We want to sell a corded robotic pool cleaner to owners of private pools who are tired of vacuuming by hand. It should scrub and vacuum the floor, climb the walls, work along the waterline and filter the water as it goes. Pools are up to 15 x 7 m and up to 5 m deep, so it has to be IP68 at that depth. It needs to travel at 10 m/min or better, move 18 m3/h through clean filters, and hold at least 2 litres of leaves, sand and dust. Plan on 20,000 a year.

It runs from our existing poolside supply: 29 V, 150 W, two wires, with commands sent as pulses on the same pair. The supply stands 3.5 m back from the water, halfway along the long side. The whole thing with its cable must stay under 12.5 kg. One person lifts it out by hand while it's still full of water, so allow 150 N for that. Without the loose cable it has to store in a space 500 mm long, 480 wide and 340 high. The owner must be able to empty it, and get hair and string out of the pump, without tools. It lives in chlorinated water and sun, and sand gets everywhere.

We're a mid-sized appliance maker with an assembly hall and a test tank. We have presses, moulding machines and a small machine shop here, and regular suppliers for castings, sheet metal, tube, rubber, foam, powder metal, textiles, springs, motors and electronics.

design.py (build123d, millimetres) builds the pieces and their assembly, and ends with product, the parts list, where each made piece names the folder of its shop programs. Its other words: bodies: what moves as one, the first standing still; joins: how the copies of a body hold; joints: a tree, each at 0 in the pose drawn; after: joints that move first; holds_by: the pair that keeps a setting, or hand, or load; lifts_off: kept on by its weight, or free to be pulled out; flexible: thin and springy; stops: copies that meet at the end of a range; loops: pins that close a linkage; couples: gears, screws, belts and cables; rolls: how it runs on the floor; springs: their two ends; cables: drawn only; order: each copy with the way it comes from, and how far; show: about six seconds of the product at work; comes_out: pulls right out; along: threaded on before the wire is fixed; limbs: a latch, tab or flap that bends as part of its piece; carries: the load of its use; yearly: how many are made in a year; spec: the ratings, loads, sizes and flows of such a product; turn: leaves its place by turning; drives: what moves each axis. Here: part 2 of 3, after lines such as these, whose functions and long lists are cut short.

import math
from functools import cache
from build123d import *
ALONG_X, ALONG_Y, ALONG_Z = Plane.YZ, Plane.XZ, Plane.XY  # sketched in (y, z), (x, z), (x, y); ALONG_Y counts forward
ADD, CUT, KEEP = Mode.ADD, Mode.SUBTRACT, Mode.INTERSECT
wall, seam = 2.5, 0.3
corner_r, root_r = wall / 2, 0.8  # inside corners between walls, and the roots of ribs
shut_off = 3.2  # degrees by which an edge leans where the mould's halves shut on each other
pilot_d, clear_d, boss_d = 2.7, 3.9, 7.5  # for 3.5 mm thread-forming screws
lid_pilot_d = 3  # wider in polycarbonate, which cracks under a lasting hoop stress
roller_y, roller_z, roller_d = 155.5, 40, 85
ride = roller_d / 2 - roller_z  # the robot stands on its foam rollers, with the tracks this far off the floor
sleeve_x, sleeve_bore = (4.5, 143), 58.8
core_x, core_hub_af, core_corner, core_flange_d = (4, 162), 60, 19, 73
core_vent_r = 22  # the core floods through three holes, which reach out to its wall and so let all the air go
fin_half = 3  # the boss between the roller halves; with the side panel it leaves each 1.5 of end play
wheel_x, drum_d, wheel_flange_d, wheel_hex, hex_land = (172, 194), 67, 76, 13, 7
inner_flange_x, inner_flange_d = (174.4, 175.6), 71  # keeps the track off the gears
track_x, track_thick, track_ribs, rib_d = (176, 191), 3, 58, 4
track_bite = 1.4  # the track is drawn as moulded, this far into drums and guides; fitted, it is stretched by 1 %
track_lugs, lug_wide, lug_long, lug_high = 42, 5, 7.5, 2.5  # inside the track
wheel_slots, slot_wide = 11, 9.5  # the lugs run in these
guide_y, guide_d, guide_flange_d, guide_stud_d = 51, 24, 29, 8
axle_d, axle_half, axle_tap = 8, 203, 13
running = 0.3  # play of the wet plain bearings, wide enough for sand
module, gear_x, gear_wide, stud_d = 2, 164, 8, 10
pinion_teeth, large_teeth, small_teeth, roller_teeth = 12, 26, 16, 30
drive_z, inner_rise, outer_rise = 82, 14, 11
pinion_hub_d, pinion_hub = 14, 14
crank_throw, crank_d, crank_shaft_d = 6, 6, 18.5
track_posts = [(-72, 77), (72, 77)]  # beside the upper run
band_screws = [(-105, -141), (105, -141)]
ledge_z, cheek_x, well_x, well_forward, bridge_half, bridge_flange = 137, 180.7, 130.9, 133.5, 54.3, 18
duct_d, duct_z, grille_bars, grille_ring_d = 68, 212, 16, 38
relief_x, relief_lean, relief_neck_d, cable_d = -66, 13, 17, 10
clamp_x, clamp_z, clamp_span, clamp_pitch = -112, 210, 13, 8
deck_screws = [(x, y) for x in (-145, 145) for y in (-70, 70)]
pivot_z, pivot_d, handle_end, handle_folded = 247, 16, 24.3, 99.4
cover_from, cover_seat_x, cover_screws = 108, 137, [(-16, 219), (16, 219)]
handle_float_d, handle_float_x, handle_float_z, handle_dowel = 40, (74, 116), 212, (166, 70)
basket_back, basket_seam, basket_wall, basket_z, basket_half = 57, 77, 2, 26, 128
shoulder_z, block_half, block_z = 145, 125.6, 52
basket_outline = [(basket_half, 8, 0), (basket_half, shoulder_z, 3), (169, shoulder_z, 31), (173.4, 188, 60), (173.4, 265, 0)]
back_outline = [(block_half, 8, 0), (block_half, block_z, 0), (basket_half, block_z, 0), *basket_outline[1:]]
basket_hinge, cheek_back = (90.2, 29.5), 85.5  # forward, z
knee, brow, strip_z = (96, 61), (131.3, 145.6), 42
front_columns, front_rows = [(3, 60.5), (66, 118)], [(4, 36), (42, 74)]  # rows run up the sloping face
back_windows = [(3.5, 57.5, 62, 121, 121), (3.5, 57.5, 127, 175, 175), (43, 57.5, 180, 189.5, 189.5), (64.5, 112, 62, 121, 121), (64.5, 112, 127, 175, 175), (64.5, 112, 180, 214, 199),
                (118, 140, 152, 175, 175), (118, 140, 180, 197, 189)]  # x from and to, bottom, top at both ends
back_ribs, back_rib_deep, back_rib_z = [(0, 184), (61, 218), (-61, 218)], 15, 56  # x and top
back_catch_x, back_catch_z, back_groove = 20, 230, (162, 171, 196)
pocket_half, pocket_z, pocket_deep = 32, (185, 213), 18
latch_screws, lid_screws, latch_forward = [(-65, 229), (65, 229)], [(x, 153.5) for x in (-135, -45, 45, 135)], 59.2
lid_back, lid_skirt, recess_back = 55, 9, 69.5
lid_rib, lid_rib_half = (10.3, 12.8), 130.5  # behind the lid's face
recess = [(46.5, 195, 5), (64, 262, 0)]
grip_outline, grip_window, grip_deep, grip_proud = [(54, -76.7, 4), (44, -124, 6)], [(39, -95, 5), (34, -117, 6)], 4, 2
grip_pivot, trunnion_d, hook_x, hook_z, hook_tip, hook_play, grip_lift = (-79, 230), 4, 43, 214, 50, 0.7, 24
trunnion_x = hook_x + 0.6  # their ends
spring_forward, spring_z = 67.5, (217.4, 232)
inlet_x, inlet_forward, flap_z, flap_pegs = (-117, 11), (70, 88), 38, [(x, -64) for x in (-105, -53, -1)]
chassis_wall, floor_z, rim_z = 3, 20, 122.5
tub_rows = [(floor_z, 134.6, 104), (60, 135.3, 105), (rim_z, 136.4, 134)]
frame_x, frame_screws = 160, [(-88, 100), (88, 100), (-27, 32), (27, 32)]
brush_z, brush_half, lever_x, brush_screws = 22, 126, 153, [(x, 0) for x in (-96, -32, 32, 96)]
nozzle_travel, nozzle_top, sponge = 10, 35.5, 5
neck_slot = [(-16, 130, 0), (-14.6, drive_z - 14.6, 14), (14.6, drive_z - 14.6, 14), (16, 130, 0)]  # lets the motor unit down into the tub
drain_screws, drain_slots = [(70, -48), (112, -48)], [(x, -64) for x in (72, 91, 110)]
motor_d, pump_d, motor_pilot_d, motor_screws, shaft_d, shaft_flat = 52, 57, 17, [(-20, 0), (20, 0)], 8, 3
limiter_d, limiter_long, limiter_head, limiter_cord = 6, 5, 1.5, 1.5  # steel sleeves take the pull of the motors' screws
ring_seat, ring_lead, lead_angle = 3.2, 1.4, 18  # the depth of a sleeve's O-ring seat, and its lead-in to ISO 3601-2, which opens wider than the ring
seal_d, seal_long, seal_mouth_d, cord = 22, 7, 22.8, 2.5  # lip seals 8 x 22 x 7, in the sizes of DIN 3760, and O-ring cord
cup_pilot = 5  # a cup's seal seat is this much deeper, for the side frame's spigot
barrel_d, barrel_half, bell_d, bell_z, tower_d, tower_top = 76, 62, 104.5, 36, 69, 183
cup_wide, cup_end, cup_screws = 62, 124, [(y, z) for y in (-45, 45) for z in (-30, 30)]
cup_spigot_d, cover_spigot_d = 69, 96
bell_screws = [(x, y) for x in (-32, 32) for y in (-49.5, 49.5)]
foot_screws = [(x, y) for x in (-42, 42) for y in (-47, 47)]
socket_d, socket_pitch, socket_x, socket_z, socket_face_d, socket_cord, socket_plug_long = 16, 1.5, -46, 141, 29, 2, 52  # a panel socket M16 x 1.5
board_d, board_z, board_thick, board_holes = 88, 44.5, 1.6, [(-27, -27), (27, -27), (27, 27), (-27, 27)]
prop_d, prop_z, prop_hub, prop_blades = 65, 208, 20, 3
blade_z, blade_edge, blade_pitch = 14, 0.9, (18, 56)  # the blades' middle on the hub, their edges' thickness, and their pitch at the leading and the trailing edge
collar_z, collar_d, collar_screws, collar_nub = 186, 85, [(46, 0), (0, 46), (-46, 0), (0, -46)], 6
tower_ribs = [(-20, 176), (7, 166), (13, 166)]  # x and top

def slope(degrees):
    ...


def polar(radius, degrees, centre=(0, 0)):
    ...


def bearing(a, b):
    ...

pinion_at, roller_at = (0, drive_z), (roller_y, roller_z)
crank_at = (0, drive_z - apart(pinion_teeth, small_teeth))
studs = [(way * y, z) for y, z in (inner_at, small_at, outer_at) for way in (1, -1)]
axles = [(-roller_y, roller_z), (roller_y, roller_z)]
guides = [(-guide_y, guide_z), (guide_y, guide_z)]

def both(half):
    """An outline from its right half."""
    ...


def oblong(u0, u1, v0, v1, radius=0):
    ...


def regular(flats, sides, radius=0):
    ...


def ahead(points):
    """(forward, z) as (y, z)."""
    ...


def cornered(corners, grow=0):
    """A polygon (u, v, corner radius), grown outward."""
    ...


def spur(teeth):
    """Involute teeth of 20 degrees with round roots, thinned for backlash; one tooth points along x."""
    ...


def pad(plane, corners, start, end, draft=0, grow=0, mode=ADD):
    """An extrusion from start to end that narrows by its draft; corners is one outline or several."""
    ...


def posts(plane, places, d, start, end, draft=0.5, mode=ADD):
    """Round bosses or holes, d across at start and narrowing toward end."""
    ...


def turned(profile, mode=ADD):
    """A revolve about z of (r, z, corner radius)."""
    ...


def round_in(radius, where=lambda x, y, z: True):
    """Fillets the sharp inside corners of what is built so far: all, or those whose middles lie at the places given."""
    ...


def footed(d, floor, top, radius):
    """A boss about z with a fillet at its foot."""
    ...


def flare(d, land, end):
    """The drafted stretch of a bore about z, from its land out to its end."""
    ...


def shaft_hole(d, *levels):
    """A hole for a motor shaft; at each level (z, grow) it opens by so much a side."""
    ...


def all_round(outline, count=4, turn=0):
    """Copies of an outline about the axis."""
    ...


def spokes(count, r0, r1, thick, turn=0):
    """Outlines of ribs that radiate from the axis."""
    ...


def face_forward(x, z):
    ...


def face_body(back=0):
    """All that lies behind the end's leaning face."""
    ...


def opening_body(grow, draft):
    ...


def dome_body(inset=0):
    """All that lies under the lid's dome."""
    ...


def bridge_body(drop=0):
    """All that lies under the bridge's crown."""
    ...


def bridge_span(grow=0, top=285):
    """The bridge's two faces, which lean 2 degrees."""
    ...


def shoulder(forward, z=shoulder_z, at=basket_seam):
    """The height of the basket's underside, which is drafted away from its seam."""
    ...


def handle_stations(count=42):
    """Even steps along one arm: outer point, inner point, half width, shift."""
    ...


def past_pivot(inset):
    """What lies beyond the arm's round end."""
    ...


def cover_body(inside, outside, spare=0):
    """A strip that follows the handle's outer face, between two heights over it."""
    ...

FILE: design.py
def handle_normal(row):
    """Square to the handle's outer face at a station."""
    line = handle_stations(120)
    k = min(range(1, len(line) - 1), key=lambda i: math.dist(line[i][:2], row[:2]))
    return Vector(line[k + 1][1] - line[k - 1][1], 0, line[k - 1][0] - line[k + 1][0]).normalized()


def make_handle_cover():
    with BuildPart() as wells:
        posts(ALONG_X, cover_screws, 11.6, cover_seat_x + 0.15, 175, -0.5)
        add(cover_body(-22, 1.5), mode=KEEP)
    with BuildPart() as cover:
        add(cover_body(0.2, 3))
        add(past_pivot(1.2), mode=CUT)
        pad(ALONG_X, oblong(-50, 50, 200, 260), 0, cover_from, mode=CUT)
        add(wells.part)
        posts(ALONG_X, cover_screws, 7.6, cover_seat_x + 2.4, 180, -1, CUT)
        posts(ALONG_X, cover_screws, clear_d, cover_seat_x, 150, 0, CUT)
        posts(ALONG_X, [(0, 0)], 22, 176, cheek_x + 1.1, 1)
        for end in (170, 190):
            add(ALONG_X * flare(pivot_d + running, 176.2, end), mode=CUT)
    return cover.part


def make_handle_pivot():
    # A hollow pin, pushed in through the cheek
    with BuildPart() as pin:
        turned([(5.5, 0), (11.5, 0), (11.5, 2), (5.5, 2)])
        turned([(5.5, 0), (pivot_d / 2, 0), (pivot_d / 2 - 0.25, -26), (pivot_d / 2 - 1, -27), (5.8, -27)])
    return pin.part


def make_handle_float():
    # Foam in the handle's shoulder
    with BuildPart() as foam:
        Cylinder(handle_float_d / 2, handle_float_x[1] - handle_float_x[0])
    return foam.part


# ---------------------------------------------------------------- filter basket

pocket = oblong(-pocket_half, pocket_half, *pocket_z, 6)


def recess_section():
    return both(recess)


@cache
def lid_body(inset=0):
    with BuildPart() as body:
        add(opening_body(-0.7 - inset, 1))
        add(face_body(inset * 1.15), mode=KEEP)
        add(dome_body(inset), mode=KEEP)
    return body.part


def lug_forward(x, z):
    """Where the lid's boss meets the shell's lug."""
    return round(face_forward(x, z) - 15)


def make_lid():
    inside = latch_forward + wall
    with BuildPart() as trough:
        pad(ALONG_Y, recess_section(), 150, inside, 0.5, 2.2)
        posts(ALONG_Y, latch_screws, boss_d + 0.2, 110, inside + 3)
        add(dome_body(1.2), mode=KEEP)
    with BuildPart() as bosses:
        for hole in lid_screws:
            posts(ALONG_Y, [hole], boss_d, lug_forward(*hole) + 18, lug_forward(*hole))
        add(face_body(1.4), mode=KEEP)
    with BuildPart() as rib:  # it shuts on the well's sill, between the curbs
        pad(ALONG_Y, oblong(-lid_rib_half, lid_rib_half, ledge_z + 0.1, 145), 170, 125)
        add(face_body(lid_rib[0]) + (face_body(5) & opening_body(-0.7, 1)), mode=KEEP)
        add([face_body(lid_rib[1]), lid_body(wall)], mode=CUT)
    with BuildPart() as hollow:
        pad(ALONG_Y, recess_section(), 150, 50, 0.5)
        with BuildPart(mode=CUT):
            pad(ALONG_Y, oblong(-80, 80, 200, 280), 40, recess_back)
            add(dome_body(wall + 0.2), mode=CUT)
    with BuildPart() as lid:
        add(lid_body())
        pad(ALONG_Y, oblong(-200, 200, -10, 300), 0, lid_back, mode=CUT)
        pad(ALONG_X, bridge_span(0.4), -200, 200, mode=CUT)
        add(lid_body(wall), mode=CUT)
        round_in(corner_r)
        add(face_body(lid_skirt) & dome_body(lid_skirt), mode=CUT)
        add([trough.part, bosses.part, rib.part])
        round_in(corner_r, lambda x, y, z: abs(z - lid_screws[0][1]) < 5 and abs(x) < 145)  # the bosses' feet
        round_in(corner_r, lambda x, y, z: abs(x) < 58 and y < -90 and z > 190)  # the trough under the dome
        round_in(root_r, lambda x, y, z: 60 < abs(x) < 70 and abs(z - latch_screws[0][1]) < 5)  # the latch plate's bosses
        add(hollow.part, mode=CUT)
        pad(ALONG_Y, pocket, 50, basket_back + pocket_deep + basket_wall + 0.2, grow=basket_wall + 0.2, mode=CUT)
        posts(ALONG_Y, latch_screws, lid_pilot_d, inside, inside + 20, 0, CUT)
        for hole in lid_screws:
            posts(ALONG_Y, [hole], lid_pilot_d, lug_forward(*hole), lug_forward(*hole) + 11.5, 0, CUT)
    return lid.part


@cache
def basket_body(inset=0):
    """The shell's T, with the sloping filter face."""
    with BuildPart() as body:
        pad(ALONG_Y, both(basket_outline), basket_seam - 12, 175, 1, 12 * slope(1) - inset)
        pad(ALONG_X, ahead([(knee[0], -10), (*knee, 6), (*brow, 2), (190, shoulder(190, brow[1], brow[0])), (190, -10)]), -190, 190, grow=inset, mode=CUT)
    return body.part


def filter_plane(depth=0):
    """On the sloping face: x across, y up from the knee."""
    up = Vector(0, knee[0] - brow[0], brow[1] - knee[1]).normalized()
    return Plane((0, -knee[0], knee[1]), x_dir=(1, 0, 0), z_dir=Vector(1, 0, 0).cross(up)).offset(-depth)


hinge_place = ahead([basket_hinge])
cheek_notch = ahead([(60, 0), (cheek_back + 3.5, 0), (cheek_back + 3.5, basket_z), (cheek_back, basket_z, 3.4), (cheek_back, 48), (basket_seam - 5, block_z), (60, block_z + 4)])  # here the back's foot shows


def make_basket_shell():
    """The lid is screwed and cemented to it; its cheeks run down to the pins on which the back swings open."""
    with BuildPart() as windows:
        for a, b in front_columns:
            for c, d in front_rows:
                for way in (1, -1):
                    extrude(filter_plane(3) * cornered(oblong(way * a, way * b, c + 3, d + 3, 1.5)), 5, dir=(0, -1, 0))
    with BuildPart() as lip:  # it laps over the back
        pad(ALONG_Y, both(basket_outline), basket_seam - 5, knee[0], 1, basket_wall)
        pad(ALONG_X, ahead([(60, 0), (knee[0], 0), (knee[0], 40), (basket_seam + 2, 73), (basket_seam + 2, 280), (60, 280)]), -190, 190, mode=KEEP)
    with BuildPart() as shell:
        add(basket_body())
        pad(ALONG_Y, oblong(-200, 200, 0, 280), 50, basket_seam, mode=CUT)
        add(lip.part)
        loft([ALONG_Y.offset(f) * Pos(0, -drop) * cornered(both(basket_outline), play) for f, drop, play in ((basket_seam - 6, 0.7, 0.3), (basket_seam, 0, 0.15))], ruled=True, mode=CUT)
        add(basket_body(basket_wall), mode=CUT)
        round_in(basket_wall / 2, lambda x, y, z: abs(x) < basket_half - 1.5 and y < 3 - knee[0])
        add(basket_body(basket_wall) & Solid.make_box(400, 120, flap_z, Plane((-200, -200, 0))), mode=CUT)  # square where the door turns
        for x, z in lid_screws:  # lugs for the lid's screws
            pad(ALONG_Y, oblong(x - 5, x + 5, brow[1] + 1.5, z + 4.5, 1), lug_forward(x, z) - wall, lug_forward(x, z))
            loft([ALONG_Y.offset(lug_forward(x, z) + f) * cornered(oblong(x - half, x + half, brow[1] + 1.5, brow[1] + top)) for f, half, top in ((0, 5.2, 3.4), (18, 6.4, 3.2))], ruled=True)
            posts(ALONG_Y, [(x, z)], clear_d, lug_forward(x, z) - wall, lug_forward(x, z), 0, CUT)
        add(dome_body(wall + 0.1), mode=KEEP)
        add(Solid.make_box(400, 120, 100, Plane((-200, -200, 130))) - face_body(wall * 1.15 + 0.1), mode=CUT)
        pad(ALONG_Z, oblong(-200, 200, -200, 0), -20, basket_z, mode=CUT)
        pad(ALONG_X, cheek_notch, -140, 140, mode=CUT)
        add(windows.part, mode=CUT)
        ribs = [oblong(-127, 127, strip_z - 1, strip_z + 1), oblong(-127, 127, basket_z + 1, basket_z + 3), oblong(-127, 16, 33, 35), *(oblong(x, x + 2, basket_z + 1, strip_z + 1) for x in (-127, 16, 38, 46, 125))]
        pad(ALONG_Y, ribs, knee[0] - 1, knee[0] + 4, 1)
        posts(ALONG_X, hinge_place, 2.95, -140, 140, 0, CUT)
    return shell.part


pad_end = (4.5 - spring_forward, spring_z[1])  # the edge of the grip's spring pad
pad_stop_z = polar(math.dist(grip_pivot, pad_end), bearing(grip_pivot, pad_end) - grip_lift, grip_pivot)[1] + 0.03
heel_stop = [(latch_forward + wall - 0.2, 1.25, hook_z + 0.5), (65.5, 1.2, pad_stop_z - 2.5)]  # forward, half width and bottom of the rib under each of the grip's heels


def hook_slots(top):
    return [oblong(x - 1.8, x + 1.8, hook_z - 13.8, top) for x in (-hook_x, hook_x)]


def catch_spans(half, low, high):
    """Oblongs at the back's two catches; heights count from their tops."""
    return [oblong(x - half, x + half, back_catch_z + low, back_catch_z + high) for x in (-back_catch_x, back_catch_x)]


def latch_tunnels():
    """The mould reaches the spring's peg and the two trunnions through these."""
    with BuildPart() as tunnels:
        leans = lambda tip: [(f, (tip - f) * slope(0.7), (tip - f) * slope(shut_off)) for f in (latch_forward, tip)]  # forward, the lean of the side that forms the plate, and of the others
        loft([ALONG_Y.offset(f) * cornered(oblong(-1.7 - lean, 1.7 + lean, spring_z[0] - 0.05 - draft, spring_z[0] + 2.2 + lean)) for f, draft, lean in leans(spring_forward)], ruled=True)
        for way in (1, -1):
            loft([ALONG_Y.offset(f) * cornered(oblong(way * (hook_x - 2.35 - draft), way * (trunnion_x + 0.5 + lean), grip_pivot[1] - 2.15 - lean, grip_pivot[1] + 2.15 + lean))
                  for f, draft, lean in leans(-grip_pivot[0])], ruled=True)
    return tunnels.part


catch_ledge, catch_barb, catch_bend = 79, 1.6, 5
back_catch = [(58.5, -2.1), (catch_ledge + 5, -1.8), (catch_ledge + 5, -0.7), (catch_ledge + 2, catch_barb), (catch_ledge + 1.3, catch_barb), (catch_ledge - 0.5, 0.1), (58.5, -0.1)]  # forward, z; the two ramps of 40 degrees stay 0.3 bent, and let go at a pull of 22 N in the pocket


def make_latch_plate():
    # Shuts the lid's trough at the rear; it carries the grip and its spring, and holds the back's catches
    front, (y, z) = latch_forward + wall, grip_pivot
    with BuildPart() as plate:
        pad(ALONG_Y, recess_section(), latch_forward, front, grow=1.5)
        pad(ALONG_Y, both([(72, latch_screws[0][1] - 7.5, 6), (72, 260, 0)]), latch_forward, front)
        add(dome_body(wall + 0.3), mode=KEEP)
        pad(ALONG_Y, oblong(-pocket_half, pocket_half, 170, pocket_z[1], 6), 50, front, grow=basket_wall + 0.6, mode=CUT)
        posts(ALONG_Y, latch_screws, 11.4, front - 1, front + 3, 1)  # sunk seats keep the screw heads off the back
        posts(ALONG_Y, latch_screws, 7.4, latch_forward, latch_forward + 3, 1, CUT)
        posts(ALONG_Y, latch_screws, clear_d, latch_forward, front + 4, 0, CUT)
        for way in (1, -1):  # two springy ears, whose trunnions snap into the grip
            loft([ALONG_Y.offset(f) * cornered(oblong(way * (hook_x - 3.2 - half), way * (hook_x - 3.2 + half), low, high)) for f, half, low, high in ((front - 0.5, 1.35, 197, 240), (4 - y, 1.08, z - 3.5, z + 3.5))], ruled=True)
        round_in(root_r, lambda x, y, z: abs(x) < hook_x - 4)
        pad(ALONG_Y, oblong(-6.1, 6.1, spring_z[0] - 1.8, spring_z[0] + 0.05), front - 1, spring_forward + 4.5, 0.5)
        pad(ALONG_Y, [oblong(way * 4.3, way * 6.1, spring_z[0] - 1, pad_stop_z) for way in (1, -1)], front - 1, spring_forward + 3, 0.5)  # guide the spring
        for x in (-hook_x - 0.5, hook_x + 0.5):
            loft([ALONG_Y.offset(f) * cornered(oblong(x - half, x + half, low, pad_stop_z - (f - front + 1) * slope(0.5))) for f, half, low in heel_stop], ruled=True)
        pad(ALONG_Y, catch_spans(4, 0.1, 2.2), front - 1, catch_ledge, 0.6)
        pad(ALONG_Y, [*hook_slots(hook_z + 0.05), *catch_spans(4.3, -7, 0.1)], 50, front, mode=CUT)
        add(latch_tunnels(), mode=CUT)
        pad(ALONG_Z, oblong(-1.6, 1.6, -spring_forward - 1.6, 1.6 - spring_forward, 0.5), spring_z[0] - 0.5, spring_z[0] + 2)
        for way in (1, -1):
            with BuildPart():
                posts(ALONG_X, [grip_pivot], trunnion_d, way * (hook_x - 3), way * trunnion_x, 0)
                pad(ALONG_Z, [(way * (trunnion_x + 0.1), y - 0.2), (way * (trunnion_x - 1.5), y - 2.1), (way * (trunnion_x + 0.1), y - 2.1)], z - 3, z + 3, mode=CUT)
    return plate.part


grooves = [oblong(way * back_groove[0] - 1.5, way * back_groove[0] + 1.5, *back_groove[1:]) for way in (1, -1)]


def make_basket_back():
    """With the door at its foot it swings open, so that both cloths can be hosed."""
    inside, low = basket_back + basket_wall, basket_z + basket_wall
    with BuildPart() as seam_line:
        pad(ALONG_Y, oblong(-168, 168, 180, 260), 50, basket_back + 0.5)
        add(bridge_body(bridge_flange + 1), mode=KEEP)
        add(bridge_body(bridge_flange + 2), mode=CUT)
    with BuildPart() as back:
        pad(ALONG_Y, both(back_outline), basket_seam - 0.1, basket_back, 1)
        pad(ALONG_Y, both(back_outline), basket_seam, inside, 1, -basket_wall, CUT)
        round_in(basket_wall / 2, lambda x, y, z: y < -basket_back - 1 and y > -inside - 0.1)
        pad(ALONG_Y, grooves, inside - 1, inside + 4, 1, 1.5)
        add(dome_body(wall + 0.2), mode=KEEP)
        pad(ALONG_Y, [oblong(way * (block_half - basket_wall), way * block_half, 20, block_z) for way in (1, -1)], basket_seam - 0.1, cheek_back + 1, 0.5)
        pad(ALONG_Z, oblong(-200, 200, -200, 0), -20, low, mode=CUT)
        pad(ALONG_Y, pocket, inside - 1, inside + pocket_deep, 0.5, basket_wall)
        fillet(back.edges().filter_by(lambda e: abs((e @ 0.5).X) < 40).group_by(Axis.Y)[0], 1.5 * basket_wall)
        pad(ALONG_Y, pocket, basket_back, basket_back + pocket_deep, 0.5, mode=CUT)
        round_in(basket_wall / 2, lambda x, y, z: abs(x) < 40 or abs(x) > 150 and y > -inside - 0.1)
        pad(ALONG_Y, [oblong(x - 0.85, x + 0.85, back_rib_z, top) for x, top in back_ribs], inside - 1, inside + back_rib_deep, 0.5)  # they carry a loaded cloth's 3 kPa at 8 MPa
        pad(ALONG_Y, oblong(1 - block_half, block_half - 1, flap_z + 0.8, flap_z + 2.8), inside - 1, inlet_forward[0] - 2, 0.5)  # stiffens the foot, and holds the flap down on its pegs
        round_in(0.6, lambda x, y, z: abs(x) < 70 and y > -inside - 0.1 and (x < 3 or x > 40))
        pad(ALONG_Y, [[(way * a, c, 1.5), (way * b, c, 1.5), (way * b, far, 1.5), (way * a, near, 1.5)] for a, b, c, near, far in back_windows for way in (1, -1)], basket_back, inside, mode=CUT)
        with BuildPart():
            pad(ALONG_X, [(-f, back_catch_z + z) for f, z in back_catch], -30, 30)
            pad(ALONG_Y, catch_spans(4, -5, 5), basket_back, catch_ledge + 6, shut_off, mode=KEEP)
        pad(ALONG_Y, catch_spans(5, -3, 4), basket_back, basket_back + 0.6, mode=CUT)
        pad(ALONG_Y, [*hook_slots(hook_z + 5.8), *catch_spans(4, -0.1, catch_barb + 1.4)], basket_back, inside, mode=CUT)
        pad(ALONG_Y, grooves, basket_back, inside + 2.5, 1, mode=CUT)
        add(seam_line.part, mode=CUT)
    return back.part


knuckle_r = basket_hinge[1] - basket_z
back_swing = 2 * math.degrees(math.atan2(knee[0] - basket_wall - basket_hinge[0], knuckle_r))  # here the door meets the shell's front wall
inlet_neck = oblong(inlet_x[0] - 3, inlet_x[1] + 3, -inlet_forward[1] - 3, -basket_back - 5, 3)


def make_basket_door():
    """The bottom, which is cemented into the back; it carries the inlet and the hinge's knuckles."""
    top, front, rim, rear = basket_z + basket_wall, basket_hinge[0] + knuckle_r, block_half - basket_wall - 0.35, -basket_back - basket_wall - 0.05
    with BuildPart() as door:
        pad(ALONG_X, ahead([(basket_back, basket_z), (front, basket_z, knuckle_r), (front, top + 4), (front - basket_wall, top + 4), (front - basket_wall, top, knuckle_r - basket_wall), (basket_back, top)]), -block_half, block_half)
        pad(ALONG_Z, oblong(-basket_half, basket_half, 1 - cheek_back, -basket_back, 1), basket_z, top)
        pad(ALONG_Z, [(way * rim, y, r) for way, y, r in ((-1, -basket_hinge[0], 0), (1, -basket_hinge[0], 0), (1, rear, 1), (-1, rear, 1))], top, top + 3)
        pad(ALONG_Z, oblong(inlet_x[1] + 5, rim - 1.5, -basket_hinge[0], -basket_back - basket_wall - 1.6), top, top + 3, mode=CUT)
        for way in (1, -1):
            posts(ALONG_X, hinge_place, 2 * knuckle_r - 0.2, way * 120, way * block_half, 0)
            pad(ALONG_Z, oblong(way * 120, way * block_half, -basket_hinge[0], knuckle_r - 0.2 - basket_hinge[0]), top, basket_hinge[1])
        pad(ALONG_Z, inlet_neck, top, flap_z, 1, basket_wall)
        pad(ALONG_Z, inlet_neck, basket_z, flap_z - basket_wall, 1, mode=CUT)
        round_in(basket_wall / 2, lambda x, y, z: z > flap_z - basket_wall - 0.1)
        pad(ALONG_Z, oblong(*inlet_x, -inlet_forward[1], -inlet_forward[0], 3), flap_z - 3, flap_z, mode=CUT)
        posts(ALONG_Z, flap_pegs, 3, flap_z, flap_z + 0.8, 0)
        pad(ALONG_Z, oblong(-7, 7, 0.5 - basket_back, -basket_back - basket_wall), top, top - 0.6, mode=CUT)  # room for the back's gate mark
        for way in (1, -1):
            posts(ALONG_X, hinge_place, 3.25, way * 121.3, way * basket_half, 0, CUT)
    return door.part


flap_outline = oblong(inlet_x[0] - 3, inlet_x[1] + 3, -inlet_forward[1] - 4, -basket_back - 2.4, 3)


def make_inlet_flap():
    # Lifted by the flow; it keeps the dirt in when the pump stops
    with BuildPart() as flap:
        pad(ALONG_Z, flap_outline, 0, 1)
        posts(ALONG_Z, flap_pegs, 3, 0, 1, 0, CUT)
    return flap.part


cloth = 0.5
front_cloth = oblong(-122, 122, 4, 81, 2)
back_cloth = both([(122, 46, 2), (122, 149.5, 2), (143, 149.5, 2), (143, 191.5, 2), (62.5, 218, 1), (62.5, 55, 1), (59.5, 55, 1), (59.5, 192.5, 1), (40, 192.5, 2), (40, 178.5, 2), (1.5, 178.5, 1), (1.5, 55, 1)])  # slit for the ribs


def make_front_filter():
    with BuildPart() as fabric:
        pad(ALONG_Z, front_cloth, 0, cloth)
    return fabric.part


def make_back_filter():
    with BuildPart() as fabric:
        pad(ALONG_Z, back_cloth, 0, cloth)
    return fabric.part


# The hook's underside curves about the pivot, so that it fills its slot in the latch plate
hook_rows = [(201.4, 60.2, 61.6), (204.5, 56.2, 62.5), (hook_z - 6, 52.8, 64), (hook_z - 2, hook_tip, 70), (hook_z, hook_tip, 72), (hook_z + 0.01, 62.5, 72), (226, 62.8, 88), (235, 63.1, 88), (240, 82, 88)]  # z, and forward from and to
heel_notch = [polar(1, grip_lift, pad_end), (*polar(-7, grip_lift, pad_end), 1), (pad_end[0], hook_z + 1), (pad_end[0] + 1, hook_z + 0.5)]  # the heel above it lands flat on its stop
heel_lead = [(1.8, -2.5), (1.8, 0.5), (0.5, 0.5)]  # inward from the hook's middle, and y from the heel's tip; it leads the trunnion in
hook_barb = [(-hook_tip + y, hook_z + z) for y, z in ((-3.45, -1), (-1.1, 3.2), (0.4, 2.6), (0.9, -1), (-1, -2.6))]  # its face is square to the line from the pivot, so a pull can't open it

def make_grip():
    """Lifting the loop swings its two hooks out from under the bridge, until their heels meet the latch plate and carry the basket."""
    with BuildPart() as apron:  # the finger's rest behind the window
        pad(ALONG_Z, oblong(-38, 38, grip_window[0][1] - 0.4, grip_window[0][1] + 2.4), 245, 205, 0.5)
        add(dome_body(0), mode=KEEP)
        add(dome_body(7), mode=CUT)
    with BuildPart() as hooks:
        for x in (-hook_x, hook_x):
            thick = lambda z: 1.5 + (z - hook_z) * slope(0.5)
            loft([ALONG_Z.offset(z) * cornered(oblong(x - thick(z), x + thick(z), -near, -far)) for z, near, far in hook_rows], ruled=True)
            pad(ALONG_X, hook_barb, x - 1.45, x + 1.45)
            pad(ALONG_X, heel_notch, x - 2, x + 2, mode=CUT)
            pad(ALONG_Z, [(x - math.copysign(a, x), pad_end[0] + b) for a, b in heel_lead], grip_pivot[1], 240, -0.6, mode=CUT)
        pad(ALONG_Z, oblong(-12, 12, -79.6, pad_end[0]), spring_z[1], spring_z[1] + 3)
        loft([ALONG_Z.offset(z) * cornered(oblong(-x, x, y - 3.3, y)) for z, x, y in ((spring_z[1] + 1, 12, -76.3), (246, 12.3, -76.7))], ruled=True)
        posts(ALONG_Z, [(0, -spring_forward)], 4, spring_z[1], spring_z[1] - 4, 3)
        add(dome_body(-0.5), mode=KEEP)
    with BuildPart() as grip:
        pad(ALONG_Z, both(grip_outline), 195, 260, 0.6, -0.1)
        add(dome_body(-grip_proud), mode=KEEP)
        add(dome_body(grip_deep - grip_proud), mode=CUT)
        pad(ALONG_Z, both(grip_window), 260, 185, 0.6, 0.7, CUT)
        add([hooks.part, apron.part])
        for way in (1, -1):
            posts(ALONG_X, [grip_pivot], trunnion_d + running, way * (hook_x - 4), way * (hook_x + 4), 0, CUT)
    return grip.part


spring_d, spring_wire = 7.5, 0.8


def make_grip_spring():
    with BuildPart() as spring:
        turned(oblong(spring_d / 2 - spring_wire, spring_d / 2, 0, spring_z[1] - spring_z[0]))
    return spring.part


# ---------------------------------------------------------------- chassis

def tub(inset=0, mode=ADD):
    rows = [(z + inset * (k == 0), x, y - inset * 0.1 * (k == 2)) for k, (z, x, y) in enumerate(tub_rows)]
    return loft([ALONG_Z.offset(z) * cornered(oblong(-x, x, -y, y, 6), -inset) for z, x, y in rows], ruled=True, mode=mode)


def turned_too(places):
    """Places of the front half, and the same in the rear half."""
    return [*places, *((-p[0], -p[1], *p[2:]) for p in places)]


tunnel = [(13, 10, 0), (11.5, 29, 3)]
nozzle_mouth = oblong(*inlet_x, -inlet_forward[1], -inlet_forward[0], 6.5)
seal_outline = oblong(inlet_x[0] - 9, inlet_x[1] + 9, -inlet_forward[1] - 9, -basket_back - 1, 4)
nozzle_lugs = [oblong(sum(inlet_x) / 2 + way * 38, sum(inlet_x) / 2 + way * 50, -inlet_forward[1] - 1.5, 1.5 - inlet_forward[0]) for way in (1, -1)]
seal_window = [(x + sum(inlet_x) / 2, y * way - sum(inlet_forward) / 2, r) for way in (1, -1)
               for x, y, r in both([(37.5, 7.8, 0), (37.5, 11, 0), (50.5, 11, 0), (50.5, 7.8, 0), (62.8, 7.8, 5.3)][::-1])[::way]]  # 1.2 under the nozzle's size, and notched for its lugs
drain_outline = oblong(60, 122, -75, -41, 3)
cover_z = bell_z - wall
cup_top = cup_end + 2 * seal_long + cup_pilot


def make_chassis():
    # The tub that carries everything
    inside, in_tub = floor_z + chassis_wall, lambda x, y, z: abs(x) < tub_rows[0][1] and abs(y) < tub_rows[0][2]
    with BuildPart() as chassis:
        tub()
        for way in (1, -1):  # a fin between the roller halves carries each axle
            loft([ALONG_Z.offset(z) * cornered(oblong(-t, t, way * 103, way * f)) for z, t, f in ((roller_z - 5, 1, 152), (roller_z + 6, 1.1, 152), (62, 1.25, 146), (rim_z - 1, 1.8, 144))], ruled=True)
        round_in(2, lambda x, y, z: roller_z < z < rim_z - chassis_wall)
        pad(ALONG_Z, oblong(-frame_x, frame_x, -146, 146, 16), rim_z - chassis_wall, rim_z)
        for way in (1, -1):
            posts(ALONG_X, frame_screws, boss_d + 0.5, way * 133.5, way * frame_x)
        round_in(chassis_wall / 2, lambda x, y, z: abs(x) > fin_half or z > roller_z)
        fillet(chassis.edges().group_by(Axis.Z)[0], 1.5 * chassis_wall)
        posts(ALONG_X, axles, 14, -fin_half, fin_half, 0)
        tub(chassis_wall, CUT)
        pad(ALONG_X, both([(15, inside - 1, 0), (14, 31.5, 5)]), -133, 133)
        round_in(chassis_wall / 2, in_tub)
        pad(ALONG_X, both(tunnel), -140, 140, mode=CUT)
        pad(ALONG_X, neck_slot, -170, 170, mode=CUT)
        posts(ALONG_Z, foot_screws, boss_d, inside - 1, cover_z)
        posts(ALONG_Z, turned_too(drain_screws), boss_d, inside - 1, 31)
        for way in (1, -1):  # ribs that guide the baskets' backs
            for hand in (1, -1):
                loft([ALONG_Z.offset(z) * cornered(oblong(way * x, way * (wall_x - 1.5), hand * a, hand * b)) for z, x, wall_x, a, b in
                      ((inside - 1, 123, 134.6, 53.3, 56.7), (rim_z - 40, 125, 135.7, 53.9, 56.1))], ruled=True)
        round_in(corner_r, lambda x, y, z: in_tub(x, y, z) and abs(y) > 40 and z < rim_z - 41)
        posts(ALONG_Z, foot_screws, pilot_d, cover_z, inside - 1, 0, CUT)
        posts(ALONG_Z, turned_too(drain_screws), pilot_d, floor_z, 29, 0, CUT)
        pad(ALONG_Z, [nozzle_mouth, turned_too(nozzle_mouth)[4:]], floor_z, inside, grow=0.3, mode=CUT)
        pad(ALONG_Z, [oblong(x - 7, x + 7, y - 6, y + 6, 3) for x, y in turned_too(drain_slots)], floor_z, inside, mode=CUT)
        for way in (1, -1):
            posts(ALONG_X, frame_screws, pilot_d, way * frame_x, way * 135, 0, CUT)
        posts(ALONG_X, axles, axle_d + 0.15, -8, 8, 0, CUT)
        posts(ALONG_Z, [*deck_screws, *turned_too(band_screws)], clear_d, rim_z - chassis_wall, rim_z, 0, CUT)
    return chassis.part


def make_side_frame():
    # The plate that carries one side's gears and track guides
    face = frame_x + wall
    with BuildPart() as frame:
        pad(ALONG_X, both([(112, 17, 8), (112, 112, 12)]), frame_x, face)
        posts(ALONG_X, guides, guide_flange_d + 2.4, frame_x, face, 0)
        posts(ALONG_X, guides, guide_flange_d - 0.6, face, track_x[0] - 0.5, 1)  # these rings keep the track from running inward
        posts(ALONG_X, guides, guide_flange_d - 4.4, track_x[0], face, 1, CUT)
        posts(ALONG_X, guides, 11.5, face, track_x[0] - 0.3)
        posts(ALONG_X, track_posts, 9, face, track_x[0] - 0.5, 1)
        round_in(corner_r, lambda x, y, z: x > face - 0.1)
        posts(ALONG_X, [pinion_at], seal_d + 0.8, gear_x - 0.5, cup_top + 0.5)
        posts(ALONG_X, [crank_at], crank_shaft_d + 4.5, gear_x - 0.3, frame_x - 2, 0)
        round_in(corner_r, lambda x, y, z: x < frame_x + 0.1)
        posts(ALONG_X, studs, 14, face, gear_x - 0.3, 0)
        posts(ALONG_X, studs, stud_d, face, gear_x + gear_wide + 5)
        posts(ALONG_X, guides, guide_stud_d, track_x[0] - 1, wheel_x[1] - 0.5, 0.5)
        round_in(0.4, lambda x, y, z: x > face - 0.1)
        posts(ALONG_X, studs, 6, frame_x, gear_x + gear_wide + 5, mode=CUT)
        posts(ALONG_X, guides, 4.6, frame_x, wheel_x[1], mode=CUT)
        posts(ALONG_X, track_posts, 5, frame_x, track_x[0] - 2.5, 1, CUT)
        posts(ALONG_X, [pinion_at], seal_d - 0.15, cup_top + 0.5, cup_top - cup_pilot + 2)  # this spigot enters the cup's milled seat, and sets the motor in line with the pinion's bearing
        posts(ALONG_X, [pinion_at], seal_d - 0.8, cup_top - cup_pilot + 2, cup_top - cup_pilot + 1, 20)
        posts(ALONG_X, [pinion_at], pinion_hub_d + 0.4, 130, gear_x, 0, CUT)
        add(Pos(0, *pinion_at) * (ALONG_X * flare(pinion_hub_d + 0.4, frame_x - 2, 130)), mode=CUT)
        posts(ALONG_X, [crank_at], crank_shaft_d + running, 150, gear_x, 0, CUT)
        posts(ALONG_X, [(0, brush_z)], 7 + running, frame_x, face, 0, CUT)
        posts(ALONG_X, frame_screws, 4.7, frame_x, face, 0, CUT)
        for (y, z), long in zip(frame_screws, (0, 1.2)):  # a round socket and a long one set it on the tub's bosses
            socket = oblong(y - 3.9 - long, y + 3.9 + long, z - 3.9, z + 3.9, 3.85)
            pad(ALONG_X, socket, frame_x, frame_x - 2.5, grow=1.8)
            pad(ALONG_X, socket, frame_x, frame_x - 3, mode=CUT)
    return frame.part


def make_nozzle():
    # Slides down until its lugs meet the tub's floor, to bring the suction nearer to the pool's; four barbs keep it in
    middle, half = sum(inlet_x) / 2, (inlet_forward[1] - inlet_forward[0]) / 2
    across = lambda points: [(y - sum(inlet_forward) / 2, z) for y, z in both(points)]
    with BuildPart() as nozzle:
        pad(ALONG_Z, nozzle_mouth, floor_z - 7, nozzle_top)
        pad(ALONG_Z, nozzle_lugs, floor_z + chassis_wall + nozzle_travel, nozzle_top)
        for side in (1, -1):
            pad(ALONG_X, across([(half, floor_z - 4), (half + 1, floor_z - 0.7), (half + 1, floor_z)]), middle + side * 14, middle + side * 22)
        pad(ALONG_Z, nozzle_mouth, floor_z - 7, flap_z, 0.5, -1.6, CUT)
    return nozzle.part


def make_inlet_seal():
    # Soft sponge that seals the basket to the tub's floor, and grips the nozzle where it is set
    with BuildPart() as foam:
        pad(ALONG_Z, seal_outline, 0, sponge)
        pad(ALONG_Z, seal_window, 0, sponge, mode=CUT)
    return foam.part


def make_drain_flap():
    # Sucked shut at work; it lets the water out when the robot is lifted
    with BuildPart() as flap:
        pad(ALONG_Z, drain_outline, 0, 1)
        posts(ALONG_Z, drain_screws, clear_d, 0, 1, 0, CUT)
    return flap.part


def make_brush_bar():
    # Rocks under the floor; a crank works its fork. Its axis is x
    reach = crank_at[1] - brush_z
    with BuildPart() as bar:
        pad(ALONG_Z, oblong(-frame_x + 0.5, frame_x - 0.5, -7, 7, 2), 4, -5, 1)
        pad(ALONG_Z, oblong(-lever_x + 3, frame_x - 3.5, -4.8, 4.8, 2), 4, -2.5, 1, mode=CUT)
        pad(ALONG_Z, oblong(-frame_x + 3.5, -lever_x + 0.5, -4.8, 4.8, 1.5), -5, 1.5, 1, mode=CUT)
        pad(ALONG_Z, oblong(-lever_x - 4, -lever_x, -7, 7), 4, reach + crank_throw + 4, 0.5)
        round_in(corner_r, lambda x, y, z: z < 3 or x > -lever_x - 1)
        for x, _ in brush_screws:
            add(Pos(x, 0) * footed(7, -2.5, 5.5, root_r))
        posts(ALONG_Z, brush_screws, pilot_d + 0.1, -5, 5.5, 0.7, CUT)
        pad(ALONG_X, both([(crank_d / 2 + 0.1, reach - crank_throw - 4, 2.5), (crank_d / 2 + 0.28, reach + crank_throw + 5, 0)]), -frame_x, -lever_x + 1, mode=CUT)
        for way in (1, -1):
            posts(ALONG_X, [(0, 0)], 7, way * (frame_x - 1), way * (frame_x + 3.5), 0)
            posts(ALONG_X, [(0, 0)], 3, way * (frame_x + 3.5), way * (frame_x - 1.5), 0, CUT)
    return bar.part


def make_brush():
    # Two rows of soft PVC fingers that reach the floor; the crank wipes them through 9 mm, and presses each row 0.7 onto it in turn
    with BuildPart() as brush:
        pad(ALONG_Z, oblong(-brush_half, brush_half, -8, 8, 3), -5, -7.5)
        fingers = [(x + 3 * (y > 0), y) for x in range(-brush_half + 4, brush_half - 6, 6) for y in (-5.8, 5.8)]
        posts(ALONG_Z, fingers, 2.4, -7.5, -brush_z - ride, 2)
        posts(ALONG_Z, brush_screws, clear_d, -5, -8, 0, CUT)
    return brush.part


# ---------------------------------------------------------------- gears, rollers and tracks; each has its axis along z

def webbed(teeth, hub_d, ribs=4, deep=2.75):
    """A gear with its web in the middle."""
    rim = module * (teeth - 2.5) - 4.4
    extrude(spur(teeth), gear_wide, dir=(0, 0, 1))
    with BuildPart() as pockets:
        for face, floor in ((0, deep), (gear_wide, gear_wide - deep)):
            posts(ALONG_Z, [(0, 0)], rim, face, floor, 2)
            posts(ALONG_Z, [(0, 0)], hub_d + 0.2, floor, face, 2, CUT)
        pad(ALONG_Z, spokes(ribs, 2, rim, 1.5), 0, gear_wide, mode=CUT)
    add(pockets.part, mode=CUT)


def make_large_idler():
    with BuildPart() as gear:
        webbed(large_teeth, 14.5)
        posts(ALONG_Z, [(0, 0)], stud_d + running, 0, gear_wide, 0, CUT)
    return gear.part


def make_small_idler():
    with BuildPart() as gear:
        webbed(small_teeth, 14.5)
        posts(ALONG_Z, [(0, 0)], stud_d + running, 0, gear_wide, 0, CUT)
    return gear.part


def make_crank_gear():
    """Its crank pin shakes the middle brush."""
    cheek = frame_x - 2.3 - gear_x
    with BuildPart() as gear:
        extrude(spur(small_teeth), gear_wide, dir=(0, 0, 1))
        posts(ALONG_Z, [(0, 0)], module * (small_teeth - 2.5) - 4.4, gear_wide, wall, 2, CUT)
        posts(ALONG_Z, [(0, 0)], 13.2, wall, gear_wide, 2)
        posts(ALONG_Z, [(0, 0)], stud_d - 0.15, gear_wide, gear_wide + 5, 0.7)
        posts(ALONG_Z, [(0, 0)], 6.8, gear_wide + 5, wall, 0.7, CUT)
        posts(ALONG_Z, [(0, 0)], crank_shaft_d, 0, cheek, 0.7)  # a hollow journal, wide enough to pass the pin through its bearing
        posts(ALONG_Z, [(0, 0)], crank_shaft_d - 4.4, cheek, 0, 1, CUT)
        posts(ALONG_Z, [(crank_throw, 0)], crank_d + 0.1, 0, cheek - 5.5, 0.5)
        posts(ALONG_Z, [(crank_throw, 0)], 3, cheek - 5.5, 1, 0.7, CUT)
    return gear.part


def make_pinion():
    """Solid, with the shaft's flat all through; it slides on, and the side panel keeps it there."""
    with BuildPart() as gear:
        extrude(spur(pinion_teeth), gear_wide, dir=(0, 0, 1))
        turned([(0, 0), (pinion_hub_d / 2 + 0.3, 0), (pinion_hub_d / 2, -0.3), (pinion_hub_d / 2, 0.4 - pinion_hub), (pinion_hub_d / 2 - 0.2, 0.4 - pinion_hub), (pinion_hub_d / 2 - 0.6, -pinion_hub), (0, -pinion_hub)])
        shaft_hole(shaft_d, (-pinion_hub, 0.45), (0.4 - pinion_hub, 0.04), (gear_wide, 0.04))
    return gear.part


core_socket = regular(core_hub_af - 3.6, 4, core_corner - 2.4)


def make_roller_gear():
    """Plugs the roller's core, and drives the wheel by its hexagon."""
    seat = core_x[1] - gear_x
    with BuildPart() as gear:
        extrude(ALONG_Z.offset(seat) * spur(roller_teeth), gear_wide - seat, dir=(0, 0, 1), taper=0.5)
        posts(ALONG_Z, [(0, 0)], 50.5, gear_wide, seat, 1, CUT)
        pad(ALONG_Z, core_socket, seat, seat - 8, 0.6, 0.04)
        pad(ALONG_Z, core_socket, seat - 8, seat - wall, 1, -2.2, CUT)
        pad(ALONG_Z, spokes(4, 5, 26, 1.6, 45), seat, gear_wide - 1.5, 0.5)
        posts(ALONG_Z, [(0, 0)], 15.8, seat, gear_wide, 1)
        pad(ALONG_Z, regular(wheel_hex + 0.06, 6, 0.8), gear_wide, gear_wide + hex_land)
        pad(ALONG_Z, regular(wheel_hex + 0.06, 6, 0.8), gear_wide + hex_land, gear_wide + 11, 4)
        posts(ALONG_Z, [(0, 0)], axle_d + running, 4, 11, 0, CUT)
        for land, end in ((4, seat - wall - 0.5), (11, gear_wide + 11)):
            add(flare(axle_d + running, land, end), mode=CUT)
    return gear.part


def make_wheel():
    wide, rim, (low, high) = wheel_x[1] - wheel_x[0], drum_d / 2, (x - wheel_x[0] for x in inner_flange_x)
    with BuildPart() as wheel:
        turned([(4.3, wide), (wheel_flange_d / 2, wide, 1), (wheel_flange_d / 2, wide - wall + 0.4, 0), (rim, wide - wall, 0.5), (rim, high, 0.4), (inner_flange_d / 2, high - 0.2), (inner_flange_d / 2, low),
                (rim - 2, low), (rim - 2.3, wide - wall), (9.8, wide - wall), (9.5, 0), (4.3, 0)])
        pad(ALONG_Z, spokes(wheel_slots, 9, rim - 1.5, 1.7, 180 / wheel_slots), wide - 1, high, 0.5)
        round_in(1, lambda x, y, z: z > high + 1)
        pad(ALONG_Z, spokes(wheel_slots, rim - 5, rim + 3, slot_wide), 0, track_x[0] - wheel_x[0] + lug_long + 1, 1, mode=CUT)
        pad(ALONG_Z, regular(wheel_hex, 6, 0.6), 0, hex_land, mode=CUT)
        pad(ALONG_Z, regular(wheel_hex, 6, 0.6), hex_land, wide - wall, 1, mode=CUT)
    return wheel.part


def make_roller_core():
    """Hollow and ribbed, so that the foam turns with it; z is the distance from the robot's middle."""
    inner, outer = core_x
    with BuildPart() as core:
        posts(ALONG_Z, [(0, 0)], 60.2, sleeve_x[1] + 2, inner, 0.6)
        pad(ALONG_Z, regular(core_hub_af + 1.2, 4, core_corner), outer, sleeve_x[1] + 0.3, 0.5)
        posts(ALONG_Z, [(0, 0)], core_flange_d, outer, outer - wall, 0)
        pad(ALONG_Z, [rib for side in (-12, 0, 12) for rib in all_round(oblong(28.8, 33.5 - abs(side) / 8, side - 1, side + 1))], outer - 1, sleeve_x[1] + 3, 0.5)
        add([Solid.make_loft([(ALONG_Z.offset(z) * cornered(c)).outer_wire() for z, c in ((sleeve_x[1] + 1, wide), (inner + 4, narrow))], ruled=True)
             for wide, narrow in zip(spokes(4, 20, 32, 3.4, 45), spokes(4, 20, 30.8, 1, 45))])
        posts(ALONG_Z, [(0, 0)], 55.6, sleeve_x[1] + 4, inner + wall, 0.6, CUT)
        pad(ALONG_Z, core_socket, outer, sleeve_x[1] + 2.8, 0.6, mode=CUT)
        posts(ALONG_Z, [(0, 0)], 13, inner + 1, inner + 12, 1)
        posts(ALONG_Z, [(0, 0)], axle_d + running, inner, inner + 5, 0, CUT)
        add(flare(axle_d + running, inner + 5, inner + 12), mode=CUT)
        posts(ALONG_Z, [polar(core_vent_r, a) for a in (0, 120, 240)], 8, inner, inner + wall, 0, CUT)
        pad(ALONG_Z, [oblong(way * 31.5, way * 34, 2.5, 9.5) for way in (1, -1)], outer, outer - wall, mode=CUT)
    return core.part


def make_foam_sleeve():
    bore, out = sleeve_bore / 2, roller_d / 2
    with BuildPart() as sleeve:
        turned([(bore, sleeve_x[1]), (bore - 1.45, sleeve_x[0]), (out, sleeve_x[0], 4), (out, sleeve_x[1], 2)])
    return sleeve.part


def round_track(radius, count):
    """Even places along the track at a radius, each with y pointing inward."""
    straight, lap = 2 * roller_y, 2 * roller_y + math.pi * radius
    runs = [(k * 2 * lap / count % lap, 180 * (k >= count / 2)) for k in range(count)]
    return [Rot(0, 0, back) * Pos(min(run, straight) - roller_y, 0) * Rot(0, 0, math.degrees(max(run - straight, 0) / radius)) * Pos(0, -radius) for run, back in runs]


lug_places = round_track((drum_d + track_thick) / 2, track_lugs)


def make_track():
    outside = drum_d / 2 + track_thick
    with BuildPart() as track:
        with BuildSketch():
            SlotCenterToCenter(2 * roller_y, 2 * outside)
            with Locations(*round_track(outside, track_ribs)):
                add(cornered(both([(rib_d / 2 + 0.4, 1), (rib_d / 2 - 0.3, outside - roller_z, 1.4)])))
            SlotCenterToCenter(2 * roller_y, drum_d - 2 * track_bite, mode=CUT)
        extrude(amount=track_x[1] - track_x[0])
        with BuildSketch():
            with Locations(*lug_places):
                add(cornered(both([(lug_wide / 2, 0), (lug_wide / 2, track_thick / 2 + track_bite + lug_high, 1)])))
        extrude(amount=lug_long)
    return track.part


def make_track_guide():
    wide = track_x[1] - track_x[0] + 0.5
    bore, rim = (guide_stud_d + running) / 2, guide_d / 2
    with BuildPart() as guide:
        turned([(bore, 0), (bore + 1.7, 0), (bore + 2, wide), (rim - 2.1, wide), (rim - 1.9, lug_long + 1), (rim - 0.05, lug_long + 1), (rim + 0.05, wide), (guide_flange_d / 2, wide), (guide_flange_d / 2, wide + 2), (bore - 0.2, wide + 2)])
    return guide.part


def make_axle():
    # Ties the two side panels together
    with BuildPart() as axle:
        Cylinder(axle_d / 2, 2 * axle_half)
        chamfer(axle.edges().filter_by(GeomType.CIRCLE), 0.5)
        for way in (1, -1):
            turned([(0, way * axle_half), (2.5, way * axle_half), (2.5, way * (axle_half - axle_tap)), (2.1, way * (axle_half - axle_tap)), (2.1, way * (axle_half - axle_tap - 4)), (0, way * (axle_half - axle_tap - 5.3))], CUT)
    return axle.part


# ---------------------------------------------------------------- sealed motor unit

def motor_seat(face, spare=0):
    """An end wall's pilot, the seats of two sleeves with their O-rings, and the boss for two lip seals; the wall runs up from face."""
    top, reach = face + 3 + 2 * seal_long + spare, motor_screws[1][0] + 6
    mouth, bore = face + limiter_long, limiter_d / 2 + 0.8 * limiter_cord
    posts(ALONG_Z, [(0, 0)], seal_d + 6.4, face + 2, top, 1)
    round_in(1.5, lambda x, y, z: z > face + 1)
    pad(ALONG_Z, oblong(-reach, reach, -6, 6, 5.9), face + 2, mouth)
    posts(ALONG_Z, [(0, 0)], seal_d - 0.1, top, face + 3, 0, CUT)
    posts(ALONG_Z, [(0, 0)], seal_mouth_d, top, top - 2, 30, CUT)
    posts(ALONG_Z, [(0, 0)], motor_pilot_d + 0.1, face, face + 3, 0, CUT)
    posts(ALONG_Z, motor_screws, limiter_d + 0.15, face, mouth, 0, CUT)
    with BuildPart(mode=Mode.PRIVATE) as seat:
        turned([(0, mouth - ring_seat), (bore, mouth - ring_seat, 0.3), (bore, mouth - ring_lead, 1), (bore + ring_lead * slope(lead_angle), mouth, 0.2), (bore + 1, mouth), (bore + 1, mouth + 1), (0, mouth + 1)])
    add([Pos(*hole) * seat.part for hole in motor_screws], mode=CUT)


junction_box = oblong(-47, 47, -20, 20, 4)
socket_end = socket_x + 9
socket_pocket = oblong(socket_x + 3, socket_end - 2.2, -9, 9, 1)


def make_motor_housing():
    """A bell for the board, a barrel across it for the drive motors, and a tower for the pump's motor."""
    bell, bore, ears = bell_d / 2, cover_spigot_d / 2, [(y, drive_z + z) for y, z in cup_screws]
    quarters = [(way, hand) for way in (1, -1) for hand in (1, -1)]
    with BuildPart() as housing:
        turned([(0, bell_z), (bell - 0.4, bell_z), (bell, drive_z), (bell - 0.2, 96, 10), (0, 96)])
        posts(ALONG_X, [pinion_at], barrel_d, -barrel_half, barrel_half, 0)
        turned([(0, 90), (tower_d / 2 + 1, 90), (tower_d / 2, tower_top, 3), (0, tower_top)])
        pad(ALONG_Z, junction_box, 100, 158, 1)
        for way in (1, -1):
            posts(ALONG_X, [pinion_at], barrel_d + 6, way * barrel_half, way * (barrel_half - 3.5), 0)
            posts(ALONG_X, [pinion_at], barrel_d + 6, way * (barrel_half - 3.5), way * (barrel_half - 5.5), 60)
        round_in(1.5)
        posts(ALONG_Z, bell_screws, 9.6, drive_z, bell_z)
        pad(ALONG_Z, [spokes(1, bell - 2, bell + 4, 2.8, bearing((0, 0), hole))[0] for hole in bell_screws], drive_z, bell_z, 0.6)
        posts(ALONG_Z, bell_screws, 5.6, drive_z, bell_z + 11, mode=CUT)
        posts(ALONG_Z, bell_screws, pilot_d, bell_z, bell_z + 12, 0, CUT)
        for x, top in tower_ribs:
            pad(ALONG_Z, [oblong(way * x - 1.5, way * x + 1.5, -way * 20, -way * (math.sqrt((tower_d / 2 + 1) ** 2 - x ** 2) + 1.2)) for way in (1, -1)], 94, top, 0.5)
        for z in (drive_z - 34, drive_z + 34):  # a cored bar joins each pair of screw ears
            pad(ALONG_Z, [[(way * (barrel_half - deep), hand * y, r) for deep, y, r in ((0, 15, 0), (0, 49, 0), (10.5, 49, 0), (10.5, 41, 0), (3.5, 41, 1.5), (3.5, 15, 0))] for way, hand in quarters], drive_z, z, 0.5)
        turned([(0, bell_z), (bore + 2.8, bell_z), (bore + 2, bell_z + 1), (bore + 2, bell_z + 3.2, root_r), (bore + 0.35, bell_z + 3.2), (bore + 0.15, bell_z + 3.6), (bore - 0.33, 93, 7), (0, 93)], CUT)  # the O-ring's seat, and behind it the cover's pilot
        turned([(0, 80), (tower_d / 2 - 2, 80), (tower_d / 2 - 3, tower_top - 3, 1.5), (0, tower_top - 3)], CUT)
        with BuildPart(mode=CUT) as room:
            pad(ALONG_Z, [(x, y, 6) for x, y, _ in junction_box], 100, 155, 1, -3)
            fillet(room.edges().group_by(Axis.Z)[-1], 1.5)
        for way in (1, -1):
            posts(ALONG_X, [pinion_at], cup_spigot_d + 0.4, way * barrel_half, 0, mode=CUT)
            posts(ALONG_X, [pinion_at], cup_spigot_d + 4, way * barrel_half, way * (barrel_half - 3.2), 0, CUT)
            posts(ALONG_X, [pinion_at], cup_spigot_d + 5.6, way * barrel_half, way * (barrel_half - 1.5), 33, CUT)  # leads the O-ring in
            pad(ALONG_X, [oblong(y - 1.8, y + 1.8, drive_z - 25.5, drive_z + 25.5, 1.5) for y in (-45, 45)], way * barrel_half, way * (barrel_half - 8), 1, mode=CUT)
            posts(ALONG_X, ears, pilot_d, way * barrel_half, way * (barrel_half - 11), 0, CUT)
        round_in(root_r, lambda x, y, z: abs(abs(x) - barrel_half + 3.2) < 0.01 or abs(abs(x) - barrel_half + 8) < 0.01)  # the floors of the O-rings' seats and of the bars' pockets
        motor_seat(tower_top - 3)
        with BuildPart():  # the socket's boss hangs from the box's roof
            pad(ALONG_Z, oblong(socket_x + 1, socket_end + 0.2, -11.3, 11.3), 156, socket_z - 12, 0.7)
            pad(ALONG_X, oblong(-11.1, 11.1, socket_z - 11, 170, 9), socket_x, socket_end + 1, grow=0.3, mode=KEEP)
        with BuildPart(mode=CUT):
            pad(ALONG_Z, socket_pocket, 158, socket_z, 1)
            posts(ALONG_X, [(0, socket_z)], socket_d + 2 * wall, socket_x, socket_end, 0, CUT)
        posts(ALONG_X, [(0, socket_z)], socket_face_d, socket_x, socket_x - 3, 0, CUT)
        posts(ALONG_X, [(0, socket_z)], socket_d + 2.5 * socket_cord, socket_x, socket_x + 0.75 * socket_cord, 0, CUT)
        posts(ALONG_X, [(0, socket_z)], socket_d, socket_x, socket_end + 1, 0, CUT)  # tapped M16 x 1.5
    return housing.part


def make_motor_cup():
    """Holds one drive motor; z is the distance from the robot's middle."""
    body = oblong(-cup_wide / 2, cup_wide / 2, -cup_wide / 2, cup_wide / 2, 22)
    with BuildPart() as cup:
        pad(ALONG_Z, oblong(-49.5, 49.5, -35, 35, 5), barrel_half, barrel_half + 3)
        posts(ALONG_Z, [(0, 0)], barrel_d + 6, barrel_half, barrel_half + 3, 0)
        posts(ALONG_Z, [(0, 0)], cup_spigot_d, barrel_half, barrel_half - 6, 0)
        round_in(root_r, lambda x, y, z: z < barrel_half + 1)
        pad(ALONG_Z, body, barrel_half + 3, cup_end, 1)
        fillet(cup.edges().group_by(Axis.Z)[-1], 3)
        turned([(0, barrel_half - 6), (cup_spigot_d / 2 - wall, barrel_half - 6), (cup_spigot_d / 2 - wall - 0.1, barrel_half, 1.5), (0, barrel_half)], CUT)
        pad(ALONG_Z, body, barrel_half - 2, cup_end - 3, 1, -2.9, CUT)
        round_in(1.5, lambda x, y, z: z > barrel_half + 2)
        motor_seat(cup_end - 3, cup_pilot)
        posts(ALONG_Z, cup_screws, clear_d, barrel_half, barrel_half + 3, 0, CUT)
    return cup.part


def make_motor_cover():
    """Shuts the housing from below, carries the board and stands on the chassis."""
    with BuildPart() as cover:
        posts(ALONG_Z, [(0, 0)], bell_d, cover_z, bell_z, 0)
        pad(ALONG_Z, [[(x * a, y * b, r) for a, b, r in ((20, 40, 0), (38, 30, 0), (47.5, 43, 4), (47.5, 53, 5), (20, 54.5, 3))] for x in (1, -1) for y in (1, -1)], cover_z, bell_z)
        posts(ALONG_Z, [(0, 0)], cover_spigot_d, bell_z, bell_z + 6, 0)
        posts(ALONG_Z, [(0, 0)], cover_spigot_d, bell_z + 6, bell_z + 7.5, 25)
        posts(ALONG_Z, [(0, 0)], cover_spigot_d - 4.6, bell_z + 7.5, bell_z, 1, CUT)
        posts(ALONG_Z, board_holes, boss_d - 0.5, bell_z, board_z)
        round_in(corner_r, lambda x, y, z: math.hypot(x, y) < cover_spigot_d / 2 - 1)
        pad(ALONG_Z, spokes(4, 0, cover_spigot_d / 2 - 1.5, 1.6), bell_z, bell_z + 3)
        round_in(root_r, lambda x, y, z: bell_z - 0.1 < z < bell_z + 2.9)
        posts(ALONG_Z, board_holes, 2.3, board_z, bell_z - 0.5, 0, CUT)
        posts(ALONG_Z, bell_screws, clear_d, cover_z, bell_z, 0, CUT)
        posts(ALONG_Z, foot_screws, 4.7, cover_z, bell_z, 0, CUT)  # wide, since the side frames place the unit
    return cover.part


def make_control_board():
    with BuildPart() as board:
        posts(ALONG_Z, [(0, 0)], board_d, 0, board_thick, 0)
        posts(ALONG_Z, board_holes, 3.2, 0, board_thick, 0, CUT)
    return board.part


def blade_section(radius, turn, thick):
    """Across a blade at one radius: cambered, and thin at both edges. The pitch is left-handed: turning counter-clockwise it throws the water up, and tightens its screw."""
    chord = 1.15 * radius + 3
    lead, trail = (pitch * chord / (2 * math.pi * radius) for pitch in blade_pitch)
    rise, camber = (lead + trail) / 2, (trail - lead) / 8
    line = [(-chord / 2, rise / 2), (0, -camber), (chord / 2, -rise / 2)]
    upper, lower = ([(u, v + way * height / 2) for (u, v), height in zip(line, (blade_edge, thick, blade_edge))] for way in (1, -1))
    edges = [Edge.make_three_point_arc(*lower), Edge.make_line(lower[2], upper[2]), Edge.make_three_point_arc(*upper[::-1]), Edge.make_line(upper[0], lower[0])]
    plane = Plane((*polar(radius, turn), blade_z), x_dir=(*polar(1, turn + 90), 0), z_dir=(*polar(1, turn), 0))
    return plane, line, plane * Face(Wire(edges))


blade_rows = [(5.5, 3.6), (14, 2.3), (24, 1.6), (prop_d / 2 + 1, 1.2)]  # radius, height of the section


def make_propeller():
    with BuildPart() as propeller:
        for k in range(prop_blades):
            loft([blade_section(r, 360 * k / prop_blades, t)[2] for r, t in blade_rows])
        posts(ALONG_Z, [(0, 0)], prop_d, 0, prop_hub, 0, KEEP)
        turned([(0, 0), (6.9, 0), (7.2, blade_z), (7.1, prop_hub), (0, prop_hub)])
        shaft_hole(shaft_d + 0.05, (0, 0.1), (5, 0), (prop_hub - 5, 0), (prop_hub, 0.1))
    return propeller.part


collar_cone = [(0, 0), (40.3, 0), (38.5, 23), (0, 23)]


def make_collar():
    """The slotted cage between tower and duct."""
    out, top = collar_d / 2, duct_z - collar_z
    with BuildPart() as collar:
        pad(ALONG_Z, [bar for k, bar in enumerate(spokes(28, 36, out - 0.3, 3)) if k % 7], 0, top, 0.5)
        pad(ALONG_Z, all_round([(36, -7), (52, -7, 6.5), (52, 7, 6.5), (36, 7)]), 0, top, 0.5)
        posts(ALONG_Z, [(0, 0)], collar_d, 0, 3, 0)
        turned([(duct_d / 2 + 0.4, top), (collar_cone[2][0], top), collar_cone[2], (duct_d / 2 + 0.4, top - 3)])
        turned(collar_cone, CUT)
        pad(ALONG_Z, all_round([(41, -6.3), (51.3, -6.3, 5.8), (51.3, 6.3, 5.8), (41, 6.3)]), 0, -collar_nub, 0.5)
        pad(ALONG_Z, all_round([(37, -5, 1), (50, -5, 4.5), (50, 5, 4.5), (37, 5, 1)]), -collar_nub, top - wall, 0.5, 0.05, CUT)
        posts(ALONG_Z, collar_screws, clear_d, top - wall, top, 0, CUT)
    return collar.part


def make_strain_relief():
    """A grommet with a notched cone; z = 0 is the bridge's top."""
    bore, neck = cable_d / 2, relief_neck_d / 2
    with BuildPart() as relief:
        turned([(bore, -8), (neck, -8), (neck + 2, -4.5), (neck + 2, -2.9), (neck, -2.9), (neck, 0), (19, 0), (19, 2, 1), (13, 2.5), (8, 44, 1.5), (bore, 44)])
        notches = [[(way * 20, z - 2), (way * (10.5 - z * 0.12), z - 1), (way * (10.5 - z * 0.12), z + 1), (way * 20, z + 2)] for z in (14, 24, 34) for way in (1, -1)]
        pad(ALONG_Y, notches, -20, 20, mode=CUT)
    return relief.part


def make_cable_clamp():
    """A saddle whose two teeth squeeze the cable to 7 and bend it in between the bridge's ribs."""
    reach = clamp_pitch + 2
    with BuildPart() as clamp:
        pad(ALONG_Z, oblong(-reach, reach, -clamp_span - 6, clamp_span + 6, 4), 0.5, -2.5)
        pad(ALONG_Z, oblong(-reach, reach, -8, 8), -2.5, -7.2, 3)
        with BuildPart(mode=CUT):
            posts(ALONG_X, [(0, 0.5)], cable_d, -reach - 1, reach + 1, 0)
            for x in (-clamp_pitch / 2, clamp_pitch / 2):
                pad(ALONG_Y, [(x - 1.5, -5), (x + 1.5, -5), (x + 0.5, -3), (x - 0.5, -3)], -6, 6, mode=CUT)
        posts(ALONG_Z, [(0, -clamp_span), (0, clamp_span)], clear_d, 1, -3, 0, CUT)
    return clamp.part


# ---------------------------------------------------------------- bought parts

def screw(d, length, head_d, head_h, tip_d, tip_long):
    with BuildPart() as part:
        turned([(0, -length), (tip_d / 2, -length), (d / 2, tip_long - length), (d / 2, 0), (head_d / 2, 0), (head_d / 2, head_h * 0.45), (head_d * 0.33, head_h), (0, head_h)])
        pad(ALONG_Z, spokes(4, 0, d * 0.45, d * 0.22), head_h, head_h * 0.4, mode=CUT)
    return part.part


def make_screw():
    return screw(3.5, 13, 6.6, 2.9, 0.7, 2.8)


def make_collar_screw():
    return screw(3.5, 32, 6.6, 2.9, 0.7, 2.8)


def make_handle_screw():
    return screw(3.5, 16, 6.6, 2.9, 0.7, 2.8)


def make_short_screw():
    return screw(3.5, 9.5, 6.6, 2.9, 0.7, 2.8)


def make_board_screw():
    return screw(2.9, 9.5, 5.5, 2.4, 0.6, 2.3)


def make_motor_screw():
    return screw(4, 12, 8, 3.1, 3.1, 0.5)
